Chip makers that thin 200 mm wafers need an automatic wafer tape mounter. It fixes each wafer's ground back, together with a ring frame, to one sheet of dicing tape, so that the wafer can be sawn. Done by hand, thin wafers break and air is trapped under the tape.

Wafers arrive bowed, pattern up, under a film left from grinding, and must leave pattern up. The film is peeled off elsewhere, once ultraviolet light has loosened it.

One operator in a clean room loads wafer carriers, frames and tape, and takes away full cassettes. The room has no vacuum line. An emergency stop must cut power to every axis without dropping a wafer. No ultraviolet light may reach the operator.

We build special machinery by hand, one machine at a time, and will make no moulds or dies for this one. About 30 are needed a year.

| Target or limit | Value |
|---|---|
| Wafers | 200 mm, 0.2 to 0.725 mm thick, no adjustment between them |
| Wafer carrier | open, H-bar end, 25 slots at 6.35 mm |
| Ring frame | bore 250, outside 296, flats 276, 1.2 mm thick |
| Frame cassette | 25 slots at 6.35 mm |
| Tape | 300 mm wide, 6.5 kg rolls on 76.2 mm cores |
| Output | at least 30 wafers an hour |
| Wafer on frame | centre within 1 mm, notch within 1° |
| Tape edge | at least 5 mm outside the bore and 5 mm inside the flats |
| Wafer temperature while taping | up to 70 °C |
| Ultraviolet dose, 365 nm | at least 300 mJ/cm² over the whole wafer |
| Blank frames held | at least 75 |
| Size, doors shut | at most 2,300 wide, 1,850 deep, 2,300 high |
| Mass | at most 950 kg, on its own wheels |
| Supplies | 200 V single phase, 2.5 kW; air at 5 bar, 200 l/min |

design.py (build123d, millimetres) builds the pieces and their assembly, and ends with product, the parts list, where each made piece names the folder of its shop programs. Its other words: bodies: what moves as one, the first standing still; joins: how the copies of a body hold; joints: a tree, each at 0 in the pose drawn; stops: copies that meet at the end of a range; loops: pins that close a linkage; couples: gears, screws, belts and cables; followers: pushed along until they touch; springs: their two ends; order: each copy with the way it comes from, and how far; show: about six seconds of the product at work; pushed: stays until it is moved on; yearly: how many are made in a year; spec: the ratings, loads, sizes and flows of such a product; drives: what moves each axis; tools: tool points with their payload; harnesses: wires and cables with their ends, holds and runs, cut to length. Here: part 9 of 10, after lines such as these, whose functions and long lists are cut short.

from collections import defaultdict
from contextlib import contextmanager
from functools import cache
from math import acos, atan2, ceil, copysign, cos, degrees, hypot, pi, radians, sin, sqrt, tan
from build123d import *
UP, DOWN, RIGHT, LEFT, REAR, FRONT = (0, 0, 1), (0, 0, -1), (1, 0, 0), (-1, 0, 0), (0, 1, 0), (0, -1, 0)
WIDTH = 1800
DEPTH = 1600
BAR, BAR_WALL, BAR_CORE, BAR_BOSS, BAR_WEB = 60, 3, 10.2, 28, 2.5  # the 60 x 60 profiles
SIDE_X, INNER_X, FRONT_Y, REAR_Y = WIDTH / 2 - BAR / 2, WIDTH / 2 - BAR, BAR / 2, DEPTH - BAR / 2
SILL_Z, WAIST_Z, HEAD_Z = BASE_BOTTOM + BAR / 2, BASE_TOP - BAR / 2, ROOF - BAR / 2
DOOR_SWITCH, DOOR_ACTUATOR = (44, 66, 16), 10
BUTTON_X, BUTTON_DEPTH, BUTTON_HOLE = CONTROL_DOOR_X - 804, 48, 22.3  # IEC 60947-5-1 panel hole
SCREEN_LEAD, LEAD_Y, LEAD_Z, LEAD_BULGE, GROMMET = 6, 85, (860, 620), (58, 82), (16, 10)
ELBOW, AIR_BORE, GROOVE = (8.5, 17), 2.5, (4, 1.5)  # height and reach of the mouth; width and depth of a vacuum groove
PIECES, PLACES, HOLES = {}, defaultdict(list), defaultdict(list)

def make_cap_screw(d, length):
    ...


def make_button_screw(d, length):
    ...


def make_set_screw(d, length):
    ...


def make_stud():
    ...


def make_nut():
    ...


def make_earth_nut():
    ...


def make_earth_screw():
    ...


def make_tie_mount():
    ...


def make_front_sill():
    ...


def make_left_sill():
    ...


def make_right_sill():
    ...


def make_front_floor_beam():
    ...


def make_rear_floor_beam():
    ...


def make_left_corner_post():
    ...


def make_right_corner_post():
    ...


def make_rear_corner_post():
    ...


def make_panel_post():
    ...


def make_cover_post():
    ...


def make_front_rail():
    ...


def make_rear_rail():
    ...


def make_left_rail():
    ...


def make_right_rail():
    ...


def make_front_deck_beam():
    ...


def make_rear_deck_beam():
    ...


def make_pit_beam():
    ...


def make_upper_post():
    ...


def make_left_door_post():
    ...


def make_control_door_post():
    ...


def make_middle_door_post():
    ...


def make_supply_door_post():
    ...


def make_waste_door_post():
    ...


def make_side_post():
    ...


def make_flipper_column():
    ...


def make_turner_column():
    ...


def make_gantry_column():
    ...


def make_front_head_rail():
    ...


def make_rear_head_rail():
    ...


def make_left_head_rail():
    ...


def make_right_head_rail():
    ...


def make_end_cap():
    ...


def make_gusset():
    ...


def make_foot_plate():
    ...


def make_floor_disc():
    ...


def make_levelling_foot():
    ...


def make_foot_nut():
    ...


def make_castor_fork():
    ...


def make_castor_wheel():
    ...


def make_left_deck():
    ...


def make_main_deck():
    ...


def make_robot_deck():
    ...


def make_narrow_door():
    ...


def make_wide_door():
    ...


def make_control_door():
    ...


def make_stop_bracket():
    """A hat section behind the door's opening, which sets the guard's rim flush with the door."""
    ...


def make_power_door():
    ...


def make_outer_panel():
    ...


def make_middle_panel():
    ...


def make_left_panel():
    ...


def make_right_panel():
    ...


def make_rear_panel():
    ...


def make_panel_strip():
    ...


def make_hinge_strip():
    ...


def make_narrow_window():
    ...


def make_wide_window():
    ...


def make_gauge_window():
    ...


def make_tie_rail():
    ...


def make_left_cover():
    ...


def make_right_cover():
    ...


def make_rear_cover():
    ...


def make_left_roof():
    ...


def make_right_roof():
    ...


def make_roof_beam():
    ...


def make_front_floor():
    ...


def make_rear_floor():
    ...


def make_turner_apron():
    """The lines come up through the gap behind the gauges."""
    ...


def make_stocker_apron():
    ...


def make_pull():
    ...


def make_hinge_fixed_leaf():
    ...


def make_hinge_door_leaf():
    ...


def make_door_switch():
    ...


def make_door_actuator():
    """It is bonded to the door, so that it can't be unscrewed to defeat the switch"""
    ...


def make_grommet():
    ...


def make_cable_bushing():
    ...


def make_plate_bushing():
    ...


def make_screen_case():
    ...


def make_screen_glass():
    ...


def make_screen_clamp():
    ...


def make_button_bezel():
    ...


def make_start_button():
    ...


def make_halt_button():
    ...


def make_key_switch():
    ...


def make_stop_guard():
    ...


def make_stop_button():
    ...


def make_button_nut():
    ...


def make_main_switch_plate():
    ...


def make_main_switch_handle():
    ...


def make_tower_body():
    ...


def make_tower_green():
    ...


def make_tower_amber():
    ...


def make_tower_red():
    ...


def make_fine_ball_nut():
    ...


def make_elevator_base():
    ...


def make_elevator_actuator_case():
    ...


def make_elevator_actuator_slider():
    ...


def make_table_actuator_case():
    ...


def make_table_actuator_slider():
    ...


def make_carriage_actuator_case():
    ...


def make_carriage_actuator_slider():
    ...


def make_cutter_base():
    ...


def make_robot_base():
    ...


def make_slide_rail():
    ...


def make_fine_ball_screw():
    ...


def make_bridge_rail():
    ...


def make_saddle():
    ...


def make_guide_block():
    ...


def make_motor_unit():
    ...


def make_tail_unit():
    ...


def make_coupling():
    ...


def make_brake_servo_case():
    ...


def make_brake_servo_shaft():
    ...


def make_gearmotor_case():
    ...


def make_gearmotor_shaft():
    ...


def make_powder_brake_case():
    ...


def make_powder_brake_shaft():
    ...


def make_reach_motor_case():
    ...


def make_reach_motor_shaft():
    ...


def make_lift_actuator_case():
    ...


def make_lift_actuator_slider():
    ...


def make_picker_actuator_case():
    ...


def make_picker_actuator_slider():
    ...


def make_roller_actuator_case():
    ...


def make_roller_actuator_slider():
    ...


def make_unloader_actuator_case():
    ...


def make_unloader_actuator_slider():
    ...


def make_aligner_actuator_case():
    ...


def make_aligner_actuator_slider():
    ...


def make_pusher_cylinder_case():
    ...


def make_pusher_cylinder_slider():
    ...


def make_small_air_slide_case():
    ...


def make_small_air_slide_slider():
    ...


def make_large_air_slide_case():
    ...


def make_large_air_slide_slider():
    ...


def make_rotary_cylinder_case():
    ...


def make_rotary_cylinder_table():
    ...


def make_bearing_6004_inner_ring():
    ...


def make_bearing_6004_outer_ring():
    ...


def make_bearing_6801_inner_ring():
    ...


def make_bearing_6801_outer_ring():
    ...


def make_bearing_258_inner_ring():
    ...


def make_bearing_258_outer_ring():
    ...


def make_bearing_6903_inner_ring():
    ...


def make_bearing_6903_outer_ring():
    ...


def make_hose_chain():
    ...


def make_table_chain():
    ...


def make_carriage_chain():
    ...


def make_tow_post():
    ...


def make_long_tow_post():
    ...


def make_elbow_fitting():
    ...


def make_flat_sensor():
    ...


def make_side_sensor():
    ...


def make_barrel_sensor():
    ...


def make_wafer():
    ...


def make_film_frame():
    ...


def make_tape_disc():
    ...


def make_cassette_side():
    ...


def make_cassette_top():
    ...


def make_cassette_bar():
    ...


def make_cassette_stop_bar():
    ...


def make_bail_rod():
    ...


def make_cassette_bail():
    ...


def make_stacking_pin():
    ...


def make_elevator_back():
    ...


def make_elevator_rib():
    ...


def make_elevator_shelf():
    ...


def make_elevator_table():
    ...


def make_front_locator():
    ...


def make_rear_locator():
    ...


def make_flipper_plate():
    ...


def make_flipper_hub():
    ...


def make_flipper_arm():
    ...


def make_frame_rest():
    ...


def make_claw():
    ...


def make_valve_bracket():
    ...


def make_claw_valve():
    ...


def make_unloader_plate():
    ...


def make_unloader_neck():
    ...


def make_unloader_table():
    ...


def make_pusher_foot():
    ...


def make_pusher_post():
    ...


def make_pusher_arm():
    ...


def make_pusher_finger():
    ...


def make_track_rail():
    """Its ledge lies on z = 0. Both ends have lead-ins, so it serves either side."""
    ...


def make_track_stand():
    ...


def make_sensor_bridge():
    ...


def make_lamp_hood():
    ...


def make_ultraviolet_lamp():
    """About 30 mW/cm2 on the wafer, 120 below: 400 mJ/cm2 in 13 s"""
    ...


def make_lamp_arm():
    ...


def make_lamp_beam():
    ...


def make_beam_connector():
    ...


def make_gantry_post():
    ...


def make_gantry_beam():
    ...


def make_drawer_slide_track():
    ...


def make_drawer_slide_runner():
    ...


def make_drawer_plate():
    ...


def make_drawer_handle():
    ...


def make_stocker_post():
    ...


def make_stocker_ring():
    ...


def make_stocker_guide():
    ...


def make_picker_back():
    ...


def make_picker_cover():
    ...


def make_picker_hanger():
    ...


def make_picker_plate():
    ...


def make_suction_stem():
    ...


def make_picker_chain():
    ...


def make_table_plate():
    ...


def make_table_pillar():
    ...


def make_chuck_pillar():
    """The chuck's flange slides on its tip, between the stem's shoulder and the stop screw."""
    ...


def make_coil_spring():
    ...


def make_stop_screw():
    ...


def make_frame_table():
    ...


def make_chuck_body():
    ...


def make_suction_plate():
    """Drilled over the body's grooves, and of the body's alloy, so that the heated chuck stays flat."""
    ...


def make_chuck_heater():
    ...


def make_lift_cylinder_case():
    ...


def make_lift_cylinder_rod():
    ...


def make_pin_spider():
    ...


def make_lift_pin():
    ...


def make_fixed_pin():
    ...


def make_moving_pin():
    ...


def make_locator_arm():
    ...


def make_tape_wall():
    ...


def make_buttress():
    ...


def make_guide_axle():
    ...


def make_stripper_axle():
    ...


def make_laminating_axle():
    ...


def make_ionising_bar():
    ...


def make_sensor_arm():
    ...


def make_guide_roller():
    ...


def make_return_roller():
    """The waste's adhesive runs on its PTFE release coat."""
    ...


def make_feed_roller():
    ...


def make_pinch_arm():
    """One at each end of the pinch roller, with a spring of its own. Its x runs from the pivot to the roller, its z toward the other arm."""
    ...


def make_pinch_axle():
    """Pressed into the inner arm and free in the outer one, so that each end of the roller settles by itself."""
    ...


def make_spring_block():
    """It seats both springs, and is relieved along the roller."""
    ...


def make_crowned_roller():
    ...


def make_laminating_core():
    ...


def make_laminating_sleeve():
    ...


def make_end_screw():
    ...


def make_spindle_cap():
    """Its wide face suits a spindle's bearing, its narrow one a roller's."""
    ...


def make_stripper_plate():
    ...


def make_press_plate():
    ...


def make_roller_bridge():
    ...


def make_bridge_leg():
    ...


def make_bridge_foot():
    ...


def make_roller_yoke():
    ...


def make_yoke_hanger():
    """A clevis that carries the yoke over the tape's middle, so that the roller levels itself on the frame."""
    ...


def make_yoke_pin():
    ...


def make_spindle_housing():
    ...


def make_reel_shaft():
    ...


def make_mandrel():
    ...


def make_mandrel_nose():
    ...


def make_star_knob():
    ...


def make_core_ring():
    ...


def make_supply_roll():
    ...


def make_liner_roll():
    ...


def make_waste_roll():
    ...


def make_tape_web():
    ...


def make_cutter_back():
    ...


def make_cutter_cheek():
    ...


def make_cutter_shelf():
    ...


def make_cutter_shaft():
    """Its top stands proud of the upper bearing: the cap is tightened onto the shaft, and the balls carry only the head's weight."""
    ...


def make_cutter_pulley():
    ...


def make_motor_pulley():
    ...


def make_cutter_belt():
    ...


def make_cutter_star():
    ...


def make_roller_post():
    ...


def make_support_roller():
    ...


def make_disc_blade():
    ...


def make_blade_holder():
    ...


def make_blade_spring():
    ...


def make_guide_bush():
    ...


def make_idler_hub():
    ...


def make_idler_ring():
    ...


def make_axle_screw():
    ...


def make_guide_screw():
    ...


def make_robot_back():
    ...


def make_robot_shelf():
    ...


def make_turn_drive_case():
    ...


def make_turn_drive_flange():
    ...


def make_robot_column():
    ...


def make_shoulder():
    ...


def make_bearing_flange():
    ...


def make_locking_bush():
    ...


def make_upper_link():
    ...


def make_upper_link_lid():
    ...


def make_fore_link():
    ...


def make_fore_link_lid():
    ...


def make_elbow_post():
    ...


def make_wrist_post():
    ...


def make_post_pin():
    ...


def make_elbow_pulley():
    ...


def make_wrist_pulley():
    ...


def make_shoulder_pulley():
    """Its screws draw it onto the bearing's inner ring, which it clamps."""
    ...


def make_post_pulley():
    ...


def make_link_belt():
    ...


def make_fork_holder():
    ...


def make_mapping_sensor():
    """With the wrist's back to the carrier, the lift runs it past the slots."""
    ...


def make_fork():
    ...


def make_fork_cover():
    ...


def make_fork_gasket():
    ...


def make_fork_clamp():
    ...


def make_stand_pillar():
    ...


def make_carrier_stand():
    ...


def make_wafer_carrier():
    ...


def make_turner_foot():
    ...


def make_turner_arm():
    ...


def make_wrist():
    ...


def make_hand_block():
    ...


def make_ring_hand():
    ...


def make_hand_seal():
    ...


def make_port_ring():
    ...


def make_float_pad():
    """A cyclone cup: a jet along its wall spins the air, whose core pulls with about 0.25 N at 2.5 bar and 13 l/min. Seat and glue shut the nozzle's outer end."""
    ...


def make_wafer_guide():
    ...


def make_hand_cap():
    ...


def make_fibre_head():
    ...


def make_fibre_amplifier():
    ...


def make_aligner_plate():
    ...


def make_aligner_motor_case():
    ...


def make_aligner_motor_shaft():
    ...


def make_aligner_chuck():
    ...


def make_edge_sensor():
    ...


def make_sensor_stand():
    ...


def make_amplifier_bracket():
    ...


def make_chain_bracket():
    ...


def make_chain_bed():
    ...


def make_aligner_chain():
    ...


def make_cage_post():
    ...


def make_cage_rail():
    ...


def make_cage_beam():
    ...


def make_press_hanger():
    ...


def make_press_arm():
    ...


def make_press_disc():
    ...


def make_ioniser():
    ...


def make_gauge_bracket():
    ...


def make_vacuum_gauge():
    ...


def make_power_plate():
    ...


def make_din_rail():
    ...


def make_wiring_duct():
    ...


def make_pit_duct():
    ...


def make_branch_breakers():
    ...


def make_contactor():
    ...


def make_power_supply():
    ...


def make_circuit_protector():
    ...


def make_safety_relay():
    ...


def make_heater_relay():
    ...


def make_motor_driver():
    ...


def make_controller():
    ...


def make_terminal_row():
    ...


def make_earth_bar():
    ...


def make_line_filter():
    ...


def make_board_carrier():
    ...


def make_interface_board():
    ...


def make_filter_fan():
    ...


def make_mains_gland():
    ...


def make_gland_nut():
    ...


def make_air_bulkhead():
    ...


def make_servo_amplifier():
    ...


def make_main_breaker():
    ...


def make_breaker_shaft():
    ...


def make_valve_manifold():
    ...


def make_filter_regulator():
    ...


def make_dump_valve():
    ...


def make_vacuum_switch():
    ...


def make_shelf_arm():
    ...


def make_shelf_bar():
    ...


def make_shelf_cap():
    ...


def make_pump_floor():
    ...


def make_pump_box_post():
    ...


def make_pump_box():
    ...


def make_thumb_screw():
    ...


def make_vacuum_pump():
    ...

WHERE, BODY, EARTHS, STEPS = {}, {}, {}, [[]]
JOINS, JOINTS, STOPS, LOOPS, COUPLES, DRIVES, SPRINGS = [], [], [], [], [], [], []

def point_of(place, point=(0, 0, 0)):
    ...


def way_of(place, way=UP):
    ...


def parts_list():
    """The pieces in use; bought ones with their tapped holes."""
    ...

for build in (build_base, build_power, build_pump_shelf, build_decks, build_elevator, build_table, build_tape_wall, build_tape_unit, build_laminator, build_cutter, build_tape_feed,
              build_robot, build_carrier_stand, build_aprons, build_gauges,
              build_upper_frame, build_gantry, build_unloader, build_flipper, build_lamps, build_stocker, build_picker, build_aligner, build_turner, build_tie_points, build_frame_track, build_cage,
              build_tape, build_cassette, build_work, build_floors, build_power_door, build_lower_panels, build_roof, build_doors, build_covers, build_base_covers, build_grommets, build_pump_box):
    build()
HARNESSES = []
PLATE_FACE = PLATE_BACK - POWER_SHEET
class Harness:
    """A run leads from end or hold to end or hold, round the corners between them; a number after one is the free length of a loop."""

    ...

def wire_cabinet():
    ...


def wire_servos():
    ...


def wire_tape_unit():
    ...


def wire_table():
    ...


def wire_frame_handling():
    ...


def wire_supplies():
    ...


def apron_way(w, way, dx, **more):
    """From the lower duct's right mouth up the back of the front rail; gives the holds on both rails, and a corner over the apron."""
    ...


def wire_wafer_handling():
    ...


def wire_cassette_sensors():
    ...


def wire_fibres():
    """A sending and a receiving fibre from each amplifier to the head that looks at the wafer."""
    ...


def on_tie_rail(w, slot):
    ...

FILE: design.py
def wire_doors():
    w = Harness("Safety loop and buttons", 14, after="@wafer door")
    relay, earth, plug = w.terminals("Safety relay-1", DOWN, back=48), w.terminals("Terminal row-2", DOWN, back=38), w.plug("J12")
    switches = [w.lead(f"Door switch-{k}", point_of(WHERE[f"Door switch-{k}"], (0, DOOR_SWITCH[1], 8)), way_of(WHERE[f"Door switch-{k}"], REAR)) for k in (1, 2, 3, 6, 5, 4)]
    stop, key, start, halt = (w.end(copy, copy, "ferrule", point_of(WHERE[copy], (0, 0, BUTTON_DEPTH)), REAR, row=RIGHT, pitch=4) for copy in ("Stop guard-1", "Key switch-1", "Button bezel-1", "Button bezel-2"))
    stud = w.earth("Control door-1", UP)
    for channel in "AB":
        for k, ends in enumerate(zip([relay, stop, *switches], [stop, *switches, relay]), 1):
            w.wire(f"SAFE_{channel}{k}", "AWG24 yellow flex", 0.05, *ends)
    for pin, (net, *ends) in enumerate((("+24V", halt, start), ("START_LAMP", start), ("HALT_LAMP", halt), ("KEY", key), ("START", start), ("HALT", halt), ("GND", halt, start, key)), 1):
        w.wire(net, "AWG24 blue flex", 0.05, f"{plug}.{pin}", *ends)
    w.wire("PE", "1.5 mm2 green-yellow flex", 0, earth, stud)
    post = w.run(*apron_way(w, w.duct(1, [relay, earth, plug], 1, 44), 8, cover="yellow sleeve")[1:], w.saddle("door loop", 4.5, 3), cover="yellow sleeve")
    door = w.run(post, 340, (805, 50, 1030), (812, 25, 1130), on_tie_rail(w, 1), cover="spiral")
    w.run(door, (849, -6, 1205), (827, -16, 1205), stud)
    for device, slots in zip((halt, start, key, stop), ([2], [3], [4], [5, 6])):
        behind = w.spots[device][0] + Vector(REAR) * 16
        door = w.run(door, *[on_tie_rail(w, k) for k in slots], cover="ties")
        w.run(door, *[w.spots[door][0] + (x, 0, 20) for x in (0, -27)], behind + Vector(RIGHT) * 20, behind, device, dressed=True)
    head, z = w.run(post, *[w.mount("Control door post-1", (835, 55, z), UP) for z in (1200, 1450, 1700)], cover="yellow sleeve"), HEAD_Z - 33
    for last, stops in (([head, (835, 63, z)], [("Front head rail-1", (x, BAR + 3, z), LEFT) for x in (720, 520, 310, 100, -70, -240, -420)]),
                        ([head, (835, 63, z)], [("Right head rail-1", (INNER_X - 4, y, z + 2), REAR) for y in (180, 350, 550, 750, 950, 1120, 1420)]
                         + [("Rear head rail-1", (x, DEPTH - BAR - 3, z), LEFT) for x in (720, 550, 350, 170, -35)])):
        for rail, point, along in stops:
            last = [w.run(*last, *[(INNER_X - 25, DEPTH - BAR - 25, z)] * (point[0] == 720 and "Rear" in rail), w.mount(rail, point, along), cover="yellow sleeve")]
            for switch in switches:
                spot, out = w.spots[switch]
                if 0 < (spot - point).dot(Vector(along)) and (spot - point).length < 100:
                    w.run(*last, spot + out * 30, switch)

    w = Harness("Screen lead", 32, after="Grommet-3")
    ends = (w.end("controller", "Controller-1", "pluggable 3.81 6", (420, PLATE_FACE - 97.5, 275), FRONT, fitted_in_place=True),
            w.end("screen", "Screen case-1", "pluggable 3.81 6", (740, 10, 1200.5), DOWN, fitted_in_place=True))
    low, high = (w.fork((WIDTH / 2, LEAD_Y, z), RIGHT, by=f"Grommet-{k}") for k, z in ((3, LEAD_Z[1]), (2, LEAD_Z[0])))
    w.run(ends[0], (420, 200, 275), (800, BAR + 10, 300), w.mount("Right corner post-1", (850, BAR + 4, 450), UP), (850, LEAD_Y, LEAD_Z[1]), low,
          *[(WIDTH / 2 + LEAD_BULGE[k], LEAD_Y, LEAD_Z[k]) for k in (1, 0)], high,
          (820, LEAD_Y, LEAD_Z[0] + 10), w.saddle("door loop", 3.2, -4), 335, (790, 45, 985), (770, 30, 1030), on_tie_rail(w, 0), ends[1])
    w.cable({"kind": "2x0.5 + 4x0.14 screened cable", "d": SCREEN_LEAD, "amps": 0.7}, *ends)


for wire in (wire_cabinet, wire_servos, wire_tape_unit, wire_table, wire_frame_handling, wire_supplies, wire_wafer_handling, wire_cassette_sensors, wire_fibres, wire_doors):
    wire()

if __name__ == "__main__":
    assembly = Compound(children=[
        *[place * make_front_sill() for place in PLACES["Front sill"]],  # Front sill
        *[place * make_foot_plate() for place in PLACES["Foot plate"]],  # Foot plate
        WHERE["Left sill-1"] * make_left_sill(),  # Left sill-1
        *[place * make_cap_screw(8, 25) for place in PLACES["Cap screw M8x25"]],  # Cap screw M8x25
        WHERE["Left corner post-1"] * make_left_corner_post(),  # Left corner post-1
        *[place * make_cap_screw(5, 30) for place in PLACES["Cap screw M5x30"]],  # Cap screw M5x30
        *[place * make_foot_nut() for place in PLACES["Foot nut"]],  # Foot nut
        *[place * make_levelling_foot() for place in PLACES["Levelling foot"]],  # Levelling foot
        *[place * make_castor_fork() for place in PLACES["Castor fork"]],  # Castor fork
        *[place * make_castor_wheel() for place in PLACES["Castor wheel"]],  # Castor wheel
        WHERE["Right sill-1"] * make_right_sill(),  # Right sill-1
        WHERE["Right corner post-1"] * make_right_corner_post(),  # Right corner post-1
        *[place * make_rear_corner_post() for place in PLACES["Rear corner post"]],  # Rear corner post
        WHERE["Front floor beam-1"] * make_front_floor_beam(),  # Front floor beam-1
        WHERE["Rear floor beam-1"] * make_rear_floor_beam(),  # Rear floor beam-1
        *[place * make_cap_screw(12, 60) for place in PLACES["Cap screw M12x60"]],  # Cap screw M12x60
        *[place * make_panel_post() for place in PLACES["Panel post"]],  # Panel post
        *[place * make_cover_post() for place in PLACES["Cover post"]],  # Cover post
        WHERE["Front rail-1"] * make_front_rail(),  # Front rail-1
        WHERE["Rear rail-1"] * make_rear_rail(),  # Rear rail-1
        WHERE["Left rail-1"] * make_left_rail(),  # Left rail-1
        WHERE["Right rail-1"] * make_right_rail(),  # Right rail-1
        *[place * make_gusset() for place in PLACES["Gusset"]],  # Gusset
        *[place * make_cap_screw(8, 16) for place in PLACES["Cap screw M8x16"]],  # Cap screw M8x16
        *[place * make_end_cap() for place in PLACES["End cap"]],  # End cap
        WHERE["Front deck beam-1"] * make_front_deck_beam(),  # Front deck beam-1
        *[place * make_rear_deck_beam() for place in PLACES["Rear deck beam"]],  # Rear deck beam
        WHERE["Pit beam-1"] * make_pit_beam(),  # Pit beam-1
        *[place * make_floor_disc() for place in PLACES["Floor disc"]],  # Floor disc
        WHERE["Power plate-1"] * make_power_plate(),  # Power plate-1
        *[place * make_earth_screw() for place in PLACES["Earth screw"]],  # Earth screw
        *[place * make_cap_screw(6, 14) for place in PLACES["Cap screw M6x14"]],  # Cap screw M6x14
        *[place * make_wiring_duct() for place in PLACES["Wiring duct"]],  # Wiring duct
        *[place * make_button_screw(4, 8) for place in PLACES["Button screw M4x8"]],  # Button screw M4x8
        *[place * make_servo_amplifier() for place in PLACES["Servo amplifier"]],  # Servo amplifier
        WHERE["Valve manifold-1"] * make_valve_manifold(),  # Valve manifold-1
        *[place * make_cap_screw(4, 16) for place in PLACES["Cap screw M4x16"]],  # Cap screw M4x16
        WHERE["Vacuum switch-1"] * make_vacuum_switch(),  # Vacuum switch-1
        WHERE["Filter regulator-1"] * make_filter_regulator(),  # Filter regulator-1
        WHERE["Dump valve-1"] * make_dump_valve(),  # Dump valve-1
        *[place * make_din_rail() for place in PLACES["Din rail"]],  # Din rail
        *[place * make_terminal_row() for place in PLACES["Terminal row"]],  # Terminal row
        WHERE["Power supply-1"] * make_power_supply(),  # Power supply-1
        WHERE["Circuit protector-1"] * make_circuit_protector(),  # Circuit protector-1
        WHERE["Safety relay-1"] * make_safety_relay(),  # Safety relay-1
        *[place * make_heater_relay() for place in PLACES["Heater relay"]],  # Heater relay
        *[place * make_contactor() for place in PLACES["Contactor"]],  # Contactor
        WHERE["Branch breakers-1"] * make_branch_breakers(),  # Branch breakers-1
        WHERE["Line filter-1"] * make_line_filter(),  # Line filter-1
        WHERE["Earth bar-1"] * make_earth_bar(),  # Earth bar-1
        WHERE["Board carrier-1"] * make_board_carrier(),  # Board carrier-1
        WHERE["Controller-1"] * make_controller(),  # Controller-1
        *[place * make_motor_driver() for place in PLACES["Motor driver"]],  # Motor driver
        WHERE["Interface board-1"] * make_interface_board(),  # Interface board-1
        *[place * make_plate_bushing() for place in PLACES["Plate bushing"]],  # Plate bushing
        WHERE["Pit duct-1"] * make_pit_duct(),  # Pit duct-1
        WHERE["Main breaker-1"] * make_main_breaker(),  # Main breaker-1
        WHERE["Breaker shaft-1"] * make_breaker_shaft(),  # Breaker shaft-1
        *[place * make_shelf_arm() for place in PLACES["Shelf arm"]],  # Shelf arm
        WHERE["Shelf bar-1"] * make_shelf_bar(),  # Shelf bar-1
        *[place * make_cap_screw(8, 35) for place in PLACES["Cap screw M8x35"]],  # Cap screw M8x35
        *[place * make_shelf_cap() for place in PLACES["Shelf cap"]],  # Shelf cap
        WHERE["Left deck-1"] * make_left_deck(),  # Left deck-1
        *[place * make_track_stand() for place in PLACES["Track stand"]],  # Track stand
        *[place * make_cap_screw(5, 20) for place in PLACES["Cap screw M5x20"]],  # Cap screw M5x20
        WHERE["Main deck-1"] * make_main_deck(),  # Main deck-1
        WHERE["Robot deck-1"] * make_robot_deck(),  # Robot deck-1
        WHERE["Elevator base-1"] * make_elevator_base(),  # Elevator base-1
        WHERE["Elevator actuator case-1"] * make_elevator_actuator_case(),  # Elevator actuator case-1
        WHERE["Elevator actuator slider-1"] * make_elevator_actuator_slider(),  # Elevator actuator slider-1
        *[place * make_cap_screw(6, 20) for place in PLACES["Cap screw M6x20"]],  # Cap screw M6x20
        WHERE["Elevator back-1"] * make_elevator_back(),  # Elevator back-1
        *[place * make_elevator_rib() for place in PLACES["Elevator rib"]],  # Elevator rib
        *[place * make_cap_screw(5, 14) for place in PLACES["Cap screw M5x14"]],  # Cap screw M5x14
        WHERE["Elevator shelf-1"] * make_elevator_shelf(),  # Elevator shelf-1
        *[place * make_cap_screw(5, 12) for place in PLACES["Cap screw M5x12"]],  # Cap screw M5x12
        WHERE["Elevator table-1"] * make_elevator_table(),  # Elevator table-1
        WHERE["Front locator-1"] * make_front_locator(),  # Front locator-1
        *[place * make_cap_screw(3, 10) for place in PLACES["Cap screw M3x10"]],  # Cap screw M3x10
        WHERE["Rear locator-1"] * make_rear_locator(),  # Rear locator-1
        WHERE["Table actuator case-1"] * make_table_actuator_case(),  # Table actuator case-1
        WHERE["Table actuator slider-1"] * make_table_actuator_slider(),  # Table actuator slider-1
        WHERE["Table plate-1"] * make_table_plate(),  # Table plate-1
        *[place * make_chuck_pillar() for place in PLACES["Chuck pillar"]],  # Chuck pillar
        WHERE["Table chain-1"] * make_table_chain(),  # Table chain-1
        *[place * make_button_screw(3, 10) for place in PLACES["Button screw M3x10"]],  # Button screw M3x10
        *[place * make_tow_post() for place in PLACES["Tow post"]],  # Tow post
        WHERE["Lift cylinder case-1"] * make_lift_cylinder_case(),  # Lift cylinder case-1
        WHERE["Lift cylinder rod-1"] * make_lift_cylinder_rod(),  # Lift cylinder rod-1
        *[place * make_cap_screw(3, 20) for place in PLACES["Cap screw M3x20"]],  # Cap screw M3x20
        WHERE["Pin spider-1"] * make_pin_spider(),  # Pin spider-1
        *[place * make_cap_screw(4, 12) for place in PLACES["Cap screw M4x12"]],  # Cap screw M4x12
        *[place * make_lift_pin() for place in PLACES["Lift pin"]],  # Lift pin
        *[place * make_coil_spring() for place in PLACES["Coil spring"]],  # Coil spring
        WHERE["Chuck body-1"] * make_chuck_body(),  # Chuck body-1
        WHERE["Suction plate-1"] * make_suction_plate(),  # Suction plate-1
        WHERE["Chuck heater-1"] * make_chuck_heater(),  # Chuck heater-1
        *[place * make_elbow_fitting() for place in PLACES["Elbow fitting"]],  # Elbow fitting
        *[place * make_stop_screw() for place in PLACES["Stop screw"]],  # Stop screw
        *[place * make_table_pillar() for place in PLACES["Table pillar"]],  # Table pillar
        WHERE["Frame table-1"] * make_frame_table(),  # Frame table-1
        *[place * make_fixed_pin() for place in PLACES["Fixed pin"]],  # Fixed pin
        *[place * make_small_air_slide_case() for place in PLACES["Small air slide case"]],  # Small air slide case
        *[place * make_small_air_slide_slider() for place in PLACES["Small air slide slider"]],  # Small air slide slider
        WHERE["Locator arm-1"] * make_locator_arm(),  # Locator arm-1
        WHERE["Moving pin-1"] * make_moving_pin(),  # Moving pin-1
        *[place * make_cap_screw(8, 70) for place in PLACES["Cap screw M8x70"]],  # Cap screw M8x70
        WHERE["Tape wall-1"] * make_tape_wall(),  # Tape wall-1
        *[place * make_buttress() for place in PLACES["Buttress"]],  # Buttress
        *[place * make_cap_screw(6, 30) for place in PLACES["Cap screw M6x30"]],  # Cap screw M6x30
        *[place * make_roller_actuator_case() for place in PLACES["Roller actuator case"]],  # Roller actuator case
        *[place * make_roller_actuator_slider() for place in PLACES["Roller actuator slider"]],  # Roller actuator slider
        WHERE["Stripper plate-1"] * make_stripper_plate(),  # Stripper plate-1
        *[place * make_stripper_axle() for place in PLACES["Stripper axle"]],  # Stripper axle
        *[place * make_guide_roller() for place in PLACES["Guide roller"]],  # Guide roller
        *[place * make_bearing_6903_inner_ring() for place in PLACES["Bearing 6903 inner ring"]],  # Bearing 6903 inner ring
        *[place * make_bearing_6903_outer_ring() for place in PLACES["Bearing 6903 outer ring"]],  # Bearing 6903 outer ring
        *[place * make_end_screw() for place in PLACES["End screw"]],  # End screw
        WHERE["Return roller-1"] * make_return_roller(),  # Return roller-1
        *[place * make_guide_axle() for place in PLACES["Guide axle"]],  # Guide axle
        WHERE["Crowned roller-1"] * make_crowned_roller(),  # Crowned roller-1
        *[place * make_spindle_housing() for place in PLACES["Spindle housing"]],  # Spindle housing
        *[place * make_reel_shaft() for place in PLACES["Reel shaft"]],  # Reel shaft
        *[place * make_bearing_6004_inner_ring() for place in PLACES["Bearing 6004 inner ring"]],  # Bearing 6004 inner ring
        *[place * make_bearing_6004_outer_ring() for place in PLACES["Bearing 6004 outer ring"]],  # Bearing 6004 outer ring
        *[place * make_mandrel() for place in PLACES["Mandrel"]],  # Mandrel
        *[place * make_set_screw(6, 12) for place in PLACES["Set screw M6x12"]],  # Set screw M6x12
        WHERE["Powder brake case-1"] * make_powder_brake_case(),  # Powder brake case-1
        WHERE["Powder brake shaft-1"] * make_powder_brake_shaft(),  # Powder brake shaft-1
        *[place * make_core_ring() for place in PLACES["Core ring"]],  # Core ring
        *[place * make_mandrel_nose() for place in PLACES["Mandrel nose"]],  # Mandrel nose
        *[place * make_star_knob() for place in PLACES["Star knob"]],  # Star knob
        *[place * make_gearmotor_case() for place in PLACES["Gearmotor case"]],  # Gearmotor case
        *[place * make_gearmotor_shaft() for place in PLACES["Gearmotor shaft"]],  # Gearmotor shaft
        *[place * make_ionising_bar() for place in PLACES["Ionising bar"]],  # Ionising bar
        WHERE["Sensor arm-1"] * make_sensor_arm(),  # Sensor arm-1
        *[place * make_flat_sensor() for place in PLACES["Flat sensor"]],  # Flat sensor
        WHERE["Bridge rail-1"] * make_bridge_rail(),  # Bridge rail-1
        *[place * make_guide_block() for place in PLACES["Guide block"]],  # Guide block
        WHERE["Roller bridge-1"] * make_roller_bridge(),  # Roller bridge-1
        WHERE["Press plate-1"] * make_press_plate(),  # Press plate-1
        WHERE["Bridge leg-1"] * make_bridge_leg(),  # Bridge leg-1
        WHERE["Bridge foot-1"] * make_bridge_foot(),  # Bridge foot-1
        *[place * make_large_air_slide_case() for place in PLACES["Large air slide case"]],  # Large air slide case
        *[place * make_large_air_slide_slider() for place in PLACES["Large air slide slider"]],  # Large air slide slider
        *[place * make_hose_chain() for place in PLACES["Hose chain"]],  # Hose chain
        WHERE["Laminating axle-1"] * make_laminating_axle(),  # Laminating axle-1
        *[place * make_laminating_core() for place in PLACES["Laminating core"]],  # Laminating core
        *[place * make_laminating_sleeve() for place in PLACES["Laminating sleeve"]],  # Laminating sleeve
        *[place * make_spindle_cap() for place in PLACES["Spindle cap"]],  # Spindle cap
        WHERE["Roller yoke-1"] * make_roller_yoke(),  # Roller yoke-1
        WHERE["Yoke hanger-1"] * make_yoke_hanger(),  # Yoke hanger-1
        WHERE["Yoke pin-1"] * make_yoke_pin(),  # Yoke pin-1
        WHERE["Cutter base-1"] * make_cutter_base(),  # Cutter base-1
        *[place * make_slide_rail() for place in PLACES["Slide rail"]],  # Slide rail
        *[place * make_fine_ball_screw() for place in PLACES["Fine ball screw"]],  # Fine ball screw
        *[place * make_fine_ball_nut() for place in PLACES["Fine ball nut"]],  # Fine ball nut
        *[place * make_motor_unit() for place in PLACES["Motor unit"]],  # Motor unit
        *[place * make_tail_unit() for place in PLACES["Tail unit"]],  # Tail unit
        *[place * make_coupling() for place in PLACES["Coupling"]],  # Coupling
        *[place * make_brake_servo_case() for place in PLACES["Brake servo case"]],  # Brake servo case
        *[place * make_brake_servo_shaft() for place in PLACES["Brake servo shaft"]],  # Brake servo shaft
        *[place * make_saddle() for place in PLACES["Saddle"]],  # Saddle
        WHERE["Cutter shelf-1"] * make_cutter_shelf(),  # Cutter shelf-1
        WHERE["Cutter shaft-1"] * make_cutter_shaft(),  # Cutter shaft-1
        *[place * make_cutter_cheek() for place in PLACES["Cutter cheek"]],  # Cutter cheek
        WHERE["Cutter back-1"] * make_cutter_back(),  # Cutter back-1
        WHERE["Motor pulley-1"] * make_motor_pulley(),  # Motor pulley-1
        WHERE["Cutter pulley-1"] * make_cutter_pulley(),  # Cutter pulley-1
        WHERE["Cutter belt-1"] * make_cutter_belt(),  # Cutter belt-1
        *[place * make_idler_hub() for place in PLACES["Idler hub"]],  # Idler hub
        *[place * make_idler_ring() for place in PLACES["Idler ring"]],  # Idler ring
        WHERE["Cutter star-1"] * make_cutter_star(),  # Cutter star-1
        *[place * make_roller_post() for place in PLACES["Roller post"]],  # Roller post
        *[place * make_support_roller() for place in PLACES["Support roller"]],  # Support roller
        *[place * make_axle_screw() for place in PLACES["Axle screw"]],  # Axle screw
        *[place * make_guide_bush() for place in PLACES["Guide bush"]],  # Guide bush
        WHERE["Blade spring-1"] * make_blade_spring(),  # Blade spring-1
        WHERE["Blade holder-1"] * make_blade_holder(),  # Blade holder-1
        *[place * make_guide_screw() for place in PLACES["Guide screw"]],  # Guide screw
        WHERE["Disc blade-1"] * make_disc_blade(),  # Disc blade-1
        WHERE["Feed roller-1"] * make_feed_roller(),  # Feed roller-1
        WHERE["Pinch axle-1"] * make_pinch_axle(),  # Pinch axle-1
        *[place * make_pinch_arm() for place in PLACES["Pinch arm"]],  # Pinch arm
        WHERE["Spring block-1"] * make_spring_block(),  # Spring block-1
        WHERE["Robot base-1"] * make_robot_base(),  # Robot base-1
        WHERE["Robot back-1"] * make_robot_back(),  # Robot back-1
        WHERE["Robot shelf-1"] * make_robot_shelf(),  # Robot shelf-1
        WHERE["Robot column-1"] * make_robot_column(),  # Robot column-1
        WHERE["Turn drive case-1"] * make_turn_drive_case(),  # Turn drive case-1
        WHERE["Turn drive flange-1"] * make_turn_drive_flange(),  # Turn drive flange-1
        WHERE["Shoulder-1"] * make_shoulder(),  # Shoulder-1
        WHERE["Reach motor case-1"] * make_reach_motor_case(),  # Reach motor case-1
        WHERE["Reach motor shaft-1"] * make_reach_motor_shaft(),  # Reach motor shaft-1
        WHERE["Upper link-1"] * make_upper_link(),  # Upper link-1
        WHERE["Bearing 258 inner ring-1"] * make_bearing_258_inner_ring(),  # Bearing 258 inner ring-1
        WHERE["Bearing 258 outer ring-1"] * make_bearing_258_outer_ring(),  # Bearing 258 outer ring-1
        WHERE["Bearing flange-1"] * make_bearing_flange(),  # Bearing flange-1
        WHERE["Elbow post-1"] * make_elbow_post(),  # Elbow post-1
        WHERE["Post pin-1"] * make_post_pin(),  # Post pin-1
        *[place * make_button_screw(5, 12) for place in PLACES["Button screw M5x12"]],  # Button screw M5x12
        WHERE["Elbow pulley-1"] * make_elbow_pulley(),  # Elbow pulley-1
        *[place * make_bearing_6801_inner_ring() for place in PLACES["Bearing 6801 inner ring"]],  # Bearing 6801 inner ring
        *[place * make_bearing_6801_outer_ring() for place in PLACES["Bearing 6801 outer ring"]],  # Bearing 6801 outer ring
        WHERE["Shoulder pulley-1"] * make_shoulder_pulley(),  # Shoulder pulley-1
        *[place * make_cap_screw(3, 14) for place in PLACES["Cap screw M3x14"]],  # Cap screw M3x14
        *[place * make_link_belt() for place in PLACES["Link belt"]],  # Link belt
        WHERE["Upper link lid-1"] * make_upper_link_lid(),  # Upper link lid-1
        WHERE["Locking bush-1"] * make_locking_bush(),  # Locking bush-1
        WHERE["Fore link-1"] * make_fore_link(),  # Fore link-1
        WHERE["Wrist post-1"] * make_wrist_post(),  # Wrist post-1
        WHERE["Wrist pulley-1"] * make_wrist_pulley(),  # Wrist pulley-1
        WHERE["Post pulley-1"] * make_post_pulley(),  # Post pulley-1
        *[place * make_set_screw(4, 8) for place in PLACES["Set screw M4x8"]],  # Set screw M4x8
        WHERE["Fore link lid-1"] * make_fore_link_lid(),  # Fore link lid-1
        WHERE["Fork holder-1"] * make_fork_holder(),  # Fork holder-1
        WHERE["Mapping sensor-1"] * make_mapping_sensor(),  # Mapping sensor-1
        WHERE["Fork cover-1"] * make_fork_cover(),  # Fork cover-1
        WHERE["Fork-1"] * make_fork(),  # Fork-1
        WHERE["Fork gasket-1"] * make_fork_gasket(),  # Fork gasket-1
        WHERE["Fork clamp-1"] * make_fork_clamp(),  # Fork clamp-1
        *[place * make_stand_pillar() for place in PLACES["Stand pillar"]],  # Stand pillar
        WHERE["Carrier stand-1"] * make_carrier_stand(),  # Carrier stand-1
        *[place * make_barrel_sensor() for place in PLACES["Barrel sensor"]],  # Barrel sensor
        WHERE["Turner apron-1"] * make_turner_apron(),  # Turner apron-1
        WHERE["Chain bed-1"] * make_chain_bed(),  # Chain bed-1
        WHERE["Aligner chain-1"] * make_aligner_chain(),  # Aligner chain-1
        *[place * make_button_screw(5, 8) for place in PLACES["Button screw M5x8"]],  # Button screw M5x8
        WHERE["Stocker apron-1"] * make_stocker_apron(),  # Stocker apron-1
        WHERE["Gauge bracket-1"] * make_gauge_bracket(),  # Gauge bracket-1
        *[place * make_vacuum_gauge() for place in PLACES["Vacuum gauge"]],  # Vacuum gauge
        WHERE["Left door post-1"] * make_left_door_post(),  # Left door post-1
        *[place * make_upper_post() for place in PLACES["Upper post"]],  # Upper post
        WHERE["Control door post-1"] * make_control_door_post(),  # Control door post-1
        WHERE["Middle door post-1"] * make_middle_door_post(),  # Middle door post-1
        WHERE["Side post-1"] * make_side_post(),  # Side post-1
        WHERE["Supply door post-1"] * make_supply_door_post(),  # Supply door post-1
        WHERE["Waste door post-1"] * make_waste_door_post(),  # Waste door post-1
        WHERE["Flipper column-1"] * make_flipper_column(),  # Flipper column-1
        WHERE["Gantry column-1"] * make_gantry_column(),  # Gantry column-1
        WHERE["Turner column-1"] * make_turner_column(),  # Turner column-1
        WHERE["Front head rail-1"] * make_front_head_rail(),  # Front head rail-1
        WHERE["Rear head rail-1"] * make_rear_head_rail(),  # Rear head rail-1
        WHERE["Left head rail-1"] * make_left_head_rail(),  # Left head rail-1
        WHERE["Right head rail-1"] * make_right_head_rail(),  # Right head rail-1
        *[place * make_gantry_post() for place in PLACES["Gantry post"]],  # Gantry post
        WHERE["Gantry beam-1"] * make_gantry_beam(),  # Gantry beam-1
        WHERE["Unloader actuator case-1"] * make_unloader_actuator_case(),  # Unloader actuator case-1
        WHERE["Unloader actuator slider-1"] * make_unloader_actuator_slider(),  # Unloader actuator slider-1
        WHERE["Unloader plate-1"] * make_unloader_plate(),  # Unloader plate-1
        *[place * make_rotary_cylinder_case() for place in PLACES["Rotary cylinder case"]],  # Rotary cylinder case
        *[place * make_rotary_cylinder_table() for place in PLACES["Rotary cylinder table"]],  # Rotary cylinder table
        WHERE["Unloader neck-1"] * make_unloader_neck(),  # Unloader neck-1
        WHERE["Unloader table-1"] * make_unloader_table(),  # Unloader table-1
        WHERE["Pusher cylinder case-1"] * make_pusher_cylinder_case(),  # Pusher cylinder case-1
        WHERE["Pusher cylinder slider-1"] * make_pusher_cylinder_slider(),  # Pusher cylinder slider-1
        WHERE["Pusher foot-1"] * make_pusher_foot(),  # Pusher foot-1
        WHERE["Pusher post-1"] * make_pusher_post(),  # Pusher post-1
        WHERE["Pusher arm-1"] * make_pusher_arm(),  # Pusher arm-1
        WHERE["Pusher finger-1"] * make_pusher_finger(),  # Pusher finger-1
        *[place * make_lift_actuator_case() for place in PLACES["Lift actuator case"]],  # Lift actuator case
        *[place * make_lift_actuator_slider() for place in PLACES["Lift actuator slider"]],  # Lift actuator slider
        WHERE["Flipper plate-1"] * make_flipper_plate(),  # Flipper plate-1
        WHERE["Flipper arm-1"] * make_flipper_arm(),  # Flipper arm-1
        WHERE["Flipper hub-1"] * make_flipper_hub(),  # Flipper hub-1
        *[place * make_frame_rest() for place in PLACES["Frame rest"]],  # Frame rest
        *[place * make_claw() for place in PLACES["Claw"]],  # Claw
        WHERE["Valve bracket-1"] * make_valve_bracket(),  # Valve bracket-1
        WHERE["Claw valve-1"] * make_claw_valve(),  # Claw valve-1
        WHERE["Lamp hood-1"] * make_lamp_hood(),  # Lamp hood-1
        *[place * make_grommet() for place in PLACES["Grommet"]],  # Grommet
        *[place * make_lamp_arm() for place in PLACES["Lamp arm"]],  # Lamp arm
        WHERE["Lamp beam-1"] * make_lamp_beam(),  # Lamp beam-1
        WHERE["Ultraviolet lamp-1"] * make_ultraviolet_lamp(),  # Ultraviolet lamp-1
        *[place * make_beam_connector() for place in PLACES["Beam connector"]],  # Beam connector
        *[place * make_drawer_slide_track() for place in PLACES["Drawer slide track"]],  # Drawer slide track
        *[place * make_drawer_slide_runner() for place in PLACES["Drawer slide runner"]],  # Drawer slide runner
        WHERE["Drawer plate-1"] * make_drawer_plate(),  # Drawer plate-1
        *[place * make_stocker_post() for place in PLACES["Stocker post"]],  # Stocker post
        WHERE["Stocker ring-1"] * make_stocker_ring(),  # Stocker ring-1
        *[place * make_stocker_guide() for place in PLACES["Stocker guide"]],  # Stocker guide
        WHERE["Drawer handle-1"] * make_drawer_handle(),  # Drawer handle-1
        WHERE["Carriage chain-1"] * make_carriage_chain(),  # Carriage chain-1
        WHERE["Carriage actuator case-1"] * make_carriage_actuator_case(),  # Carriage actuator case-1
        WHERE["Carriage actuator slider-1"] * make_carriage_actuator_slider(),  # Carriage actuator slider-1
        WHERE["Picker back-1"] * make_picker_back(),  # Picker back-1
        WHERE["Picker actuator case-1"] * make_picker_actuator_case(),  # Picker actuator case-1
        WHERE["Picker actuator slider-1"] * make_picker_actuator_slider(),  # Picker actuator slider-1
        WHERE["Picker chain-1"] * make_picker_chain(),  # Picker chain-1
        WHERE["Long tow post-1"] * make_long_tow_post(),  # Long tow post-1
        WHERE["Picker hanger-1"] * make_picker_hanger(),  # Picker hanger-1
        WHERE["Picker plate-1"] * make_picker_plate(),  # Picker plate-1
        *[place * make_suction_stem() for place in PLACES["Suction stem"]],  # Suction stem
        WHERE["Picker cover-1"] * make_picker_cover(),  # Picker cover-1
        WHERE["Aligner actuator case-1"] * make_aligner_actuator_case(),  # Aligner actuator case-1
        WHERE["Aligner actuator slider-1"] * make_aligner_actuator_slider(),  # Aligner actuator slider-1
        WHERE["Aligner plate-1"] * make_aligner_plate(),  # Aligner plate-1
        WHERE["Chain bracket-1"] * make_chain_bracket(),  # Chain bracket-1
        WHERE["Aligner motor case-1"] * make_aligner_motor_case(),  # Aligner motor case-1
        WHERE["Aligner motor shaft-1"] * make_aligner_motor_shaft(),  # Aligner motor shaft-1
        WHERE["Aligner chuck-1"] * make_aligner_chuck(),  # Aligner chuck-1
        WHERE["Amplifier bracket-1"] * make_amplifier_bracket(),  # Amplifier bracket-1
        *[place * make_fibre_amplifier() for place in PLACES["Fibre amplifier"]],  # Fibre amplifier
        *[place * make_fibre_head() for place in PLACES["Fibre head"]],  # Fibre head
        WHERE["Sensor stand-1"] * make_sensor_stand(),  # Sensor stand-1
        WHERE["Edge sensor-1"] * make_edge_sensor(),  # Edge sensor-1
        WHERE["Turner foot-1"] * make_turner_foot(),  # Turner foot-1
        WHERE["Turner arm-1"] * make_turner_arm(),  # Turner arm-1
        WHERE["Wrist-1"] * make_wrist(),  # Wrist-1
        WHERE["Hand block-1"] * make_hand_block(),  # Hand block-1
        WHERE["Port ring-1"] * make_port_ring(),  # Port ring-1
        WHERE["Ring hand-1"] * make_ring_hand(),  # Ring hand-1
        WHERE["Hand seal-1"] * make_hand_seal(),  # Hand seal-1
        WHERE["Hand cap-1"] * make_hand_cap(),  # Hand cap-1
        *[place * make_float_pad() for place in PLACES["Float pad"]],  # Float pad
        *[place * make_wafer_guide() for place in PLACES["Wafer guide"]],  # Wafer guide
        *[place * make_tie_mount() for place in PLACES["Tie mount"]],  # Tie mount
        WHERE["Sensor bridge-1"] * make_sensor_bridge(),  # Sensor bridge-1
        WHERE["Side sensor-1"] * make_side_sensor(),  # Side sensor-1

        *[place * make_track_rail() for place in PLACES["Track rail"]],  # Track rail
        WHERE["Ioniser-1"] * make_ioniser(),  # Ioniser-1
        *[place * make_cage_post() for place in PLACES["Cage post"]],  # Cage post
        WHERE["Cage rail-1"] * make_cage_rail(),  # Cage rail-1
        WHERE["Cage beam-1"] * make_cage_beam(),  # Cage beam-1
        WHERE["Press hanger-1"] * make_press_hanger(),  # Press hanger-1
        WHERE["Press disc-1"] * make_press_disc(),  # Press disc-1
        WHERE["Press arm-1"] * make_press_arm(),  # Press arm-1
        WHERE["Liner roll-1"] * make_liner_roll(),  # Liner roll-1
        WHERE["Tape web-1"] * make_tape_web(),  # Tape web-1
        WHERE["Supply roll-1"] * make_supply_roll(),  # Supply roll-1
        WHERE["Waste roll-1"] * make_waste_roll(),  # Waste roll-1
        WHERE["Cassette top-1"] * make_cassette_top(),  # Cassette top-1
        *[place * make_cassette_bail() for place in PLACES["Cassette bail"]],  # Cassette bail
        *[place * make_bail_rod() for place in PLACES["Bail rod"]],  # Bail rod
        *[place * make_cassette_side() for place in PLACES["Cassette side"]],  # Cassette side
        *[place * make_cassette_bar() for place in PLACES["Cassette bar"]],  # Cassette bar
        *[place * make_cassette_stop_bar() for place in PLACES["Cassette stop bar"]],  # Cassette stop bar
        *[place * make_stacking_pin() for place in PLACES["Stacking pin"]],  # Stacking pin
        WHERE["Tape disc-1"] * make_tape_disc(),  # Tape disc-1
        *[place * make_film_frame() for place in PLACES["Film frame"]],  # Film frame
        *[place * make_wafer() for place in PLACES["Wafer"]],  # Wafer
        WHERE["Wafer carrier-1"] * make_wafer_carrier(),  # Wafer carrier-1
        WHERE["Front floor-1"] * make_front_floor(),  # Front floor-1
        WHERE["Rear floor-1"] * make_rear_floor(),  # Rear floor-1
        WHERE["Filter fan-1"] * make_filter_fan(),  # Filter fan-1
        WHERE["Mains gland-1"] * make_mains_gland(),  # Mains gland-1
        *[place * make_gland_nut() for place in PLACES["Gland nut"]],  # Gland nut
        WHERE["Air bulkhead-1"] * make_air_bulkhead(),  # Air bulkhead-1
        *[place * make_panel_strip() for place in PLACES["Panel strip"]],  # Panel strip
        WHERE["Hinge strip-1"] * make_hinge_strip(),  # Hinge strip-1
        WHERE["Power door-1"] * make_power_door(),  # Power door-1
        *[place * make_hinge_fixed_leaf() for place in PLACES["Hinge fixed leaf"]],  # Hinge fixed leaf
        *[place * make_hinge_door_leaf() for place in PLACES["Hinge door leaf"]],  # Hinge door leaf
        *[place * make_pull() for place in PLACES["Pull"]],  # Pull
        *[place * make_stud() for place in PLACES["Stud"]],  # Stud
        *[place * make_earth_nut() for place in PLACES["Earth nut"]],  # Earth nut
        WHERE["Main switch plate-1"] * make_main_switch_plate(),  # Main switch plate-1
        WHERE["Main switch handle-1"] * make_main_switch_handle(),  # Main switch handle-1
        WHERE["Outer panel-1"] * make_outer_panel(),  # Outer panel-1
        WHERE["Middle panel-1"] * make_middle_panel(),  # Middle panel-1
        WHERE["Roof beam-1"] * make_roof_beam(),  # Roof beam-1
        WHERE["Left roof-1"] * make_left_roof(),  # Left roof-1
        WHERE["Tower green-1"] * make_tower_green(),  # Tower green-1
        WHERE["Tower amber-1"] * make_tower_amber(),  # Tower amber-1
        WHERE["Tower red-1"] * make_tower_red(),  # Tower red-1
        WHERE["Tower body-1"] * make_tower_body(),  # Tower body-1
        WHERE["Right roof-1"] * make_right_roof(),  # Right roof-1
        *[place * make_door_switch() for place in PLACES["Door switch"]],  # Door switch
        *[place * make_narrow_door() for place in PLACES["Narrow door"]],  # Narrow door
        *[place * make_narrow_window() for place in PLACES["Narrow window"]],  # Narrow window
        *[place * make_door_actuator() for place in PLACES["Door actuator"]],  # Door actuator
        WHERE["Wide door-1"] * make_wide_door(),  # Wide door-1
        WHERE["Wide window-1"] * make_wide_window(),  # Wide window-1
        WHERE["Control door-1"] * make_control_door(),  # Control door-1
        WHERE["Tie rail-1"] * make_tie_rail(),  # Tie rail-1
        WHERE["Stop bracket-1"] * make_stop_bracket(),  # Stop bracket-1
        WHERE["Gauge window-1"] * make_gauge_window(),  # Gauge window-1
        *[place * make_nut() for place in PLACES["Nut"]],  # Nut
        WHERE["Screen case-1"] * make_screen_case(),  # Screen case-1
        WHERE["Screen glass-1"] * make_screen_glass(),  # Screen glass-1
        *[place * make_screen_clamp() for place in PLACES["Screen clamp"]],  # Screen clamp
        WHERE["Stop guard-1"] * make_stop_guard(),  # Stop guard-1
        WHERE["Stop button-1"] * make_stop_button(),  # Stop button-1
        *[place * make_button_nut() for place in PLACES["Button nut"]],  # Button nut
        WHERE["Key switch-1"] * make_key_switch(),  # Key switch-1
        *[place * make_button_bezel() for place in PLACES["Button bezel"]],  # Button bezel
        WHERE["Start button-1"] * make_start_button(),  # Start button-1
        WHERE["Halt button-1"] * make_halt_button(),  # Halt button-1
        WHERE["Left cover-1"] * make_left_cover(),  # Left cover-1
        WHERE["Right cover-1"] * make_right_cover(),  # Right cover-1
        *[place * make_rear_cover() for place in PLACES["Rear cover"]],  # Rear cover
        WHERE["Left panel-1"] * make_left_panel(),  # Left panel-1
        WHERE["Right panel-1"] * make_right_panel(),  # Right panel-1
        WHERE["Rear panel-1"] * make_rear_panel(),  # Rear panel-1
        WHERE["Cable bushing-1"] * make_cable_bushing(),  # Cable bushing-1
        WHERE["Pump floor-1"] * make_pump_floor(),  # Pump floor-1
        *[place * make_pump_box_post() for place in PLACES["Pump box post"]],  # Pump box post
        WHERE["Vacuum pump-1"] * make_vacuum_pump(),  # Vacuum pump-1
        WHERE["Pump box-1"] * make_pump_box(),  # Pump box-1
        *[place * make_thumb_screw() for place in PLACES["Thumb screw"]],  # Thumb screw
    ])


def passage(elbow, bar, outlet):
    """From a hose fitting's mouth to where the air or vacuum works."""
    return {"of": "air", "bar": bar, "in": point_of(WHERE[f"Elbow fitting-{elbow}"], (ELBOW[1] - 2, 0, ELBOW[0])), "out": outlet}


product = {
    "name": "Automatic wafer tape mounter, 200 mm",
    "yearly": 30,
    "pieces": parts_list(),
    "bodies": {body: [copy for copy in BODY if BODY[copy] == body] for body in dict.fromkeys(BODY.values())},
    "joins": JOINS,
    "joints": JOINTS,
    "stops": STOPS,
    "loops": LOOPS,
    "couples": COUPLES,
    "drives": DRIVES,
    "springs": SPRINGS,
    "order": STEPS[0],
    # Supplies
    #   mains 200 V 10 A (L, N): inlet gland, main breaker 15 A (L1), line filter (L2), branch breakers
    #   10 A branch (L3): two contactors in series (L4), then the five servo amplifiers (L5)
    #   3 A branch behind the contactors (L6): two solid-state relays, for the chuck heater and the ultraviolet lamp
    #   6 A branch before the contactors (L7), so that a stop drops no wafer: vacuum pump, power supply
    #   24 V 20 A from the power supply, through the circuit protector: 8 A motors, 3 A controller and screen, 1 A its sensors and the input block, 1 A safety relay, 3 A interface board, 3 A amplifiers and brakes (+24V_SERVOS)
    #   the motors' 24 V passes the third poles of both contactors (+24V_SAFE): five motor drivers, dump valve
    #   earth: from the earth bar a wire each to filter, supply, the five amplifiers, the terminal row and the power plate, and on to frame and power door; the control door, the chuck and each mains load by a core of their own
    #   air 5 bar: bulkhead, filter regulator, dump valve, valve manifold; claws and float pads take theirs before the dump valve, and both presses lock when up
    #   vacuum -70 kPa: pump, valve manifold
    # Loads and inputs
    #   amplifier 1: elevator, flipper lift, unloader; 2: roller carriage, stripper, picker; 3: table, frame carriage, cutter lift;
    #   4: robot lift, turn, reach; 5: aligner, turner lift; each by one screened cable with motor and encoder cores, and two more where there is a brake
    #   motor drivers 1 to 5: cutter, liner reel, waste reel, aligner spindle, feed roller; the reels pull by torque, set for the diameter that their turns and the fed length give
    #   controller: servo bus, RS-485 to drivers, board and the manifold's input block, supply reel's brake, chuck thermometer, edge sensor, screen (the lead that loops down the right side)
    #   also ionising bars; sensors for tape, carrier, protruding wafer, cassette, full slot and protruding frame
    #   interface board: manifold, claw valve, relays, tower, ioniser, fan; gauges, fibre amplifiers, stocker sensor, pressure switch, key and buttons
    #   valves: 1 flipper, 2 unloader turn, 3 unloader vacuum, 4 pusher, 5 finger, 6 air for the claw valve, 7 float pads (3.7 bar, 78 l/min, by two hoses), 8 picker, 9 roller press, 10 lift pins, 11 locator,
    #   12 chuck, 13 frame table, 14 the fork's upper face, 15 aligner chuck, 16 wafer press, 17 turner, 18 the fork's lower face
    #   each wafer goes from the carrier to the aligner, the turner, the aligner again and the table
    #   input block: the two reed switches of each cylinder, at the socket over its valve; the right claw's at 7; mapping sensor at 13; vacuum switch of the fork's lower face at 14
    #   emergency stop and six door switches: two channels in series to the safety relay, which drops both contactors, and so every motor and the cylinders' air
    #   its other two contacts cut the brakes' supply (+24V_BRAKES) and the amplifiers' torque; it resets only through both contactors' mirror contacts (FEEDBACK)
    "harnesses": HARNESSES,
    "followers": [{"joint": "breaker shaft", "between": ["Breaker shaft-1", "Main switch handle-1"], "pushed": True}],
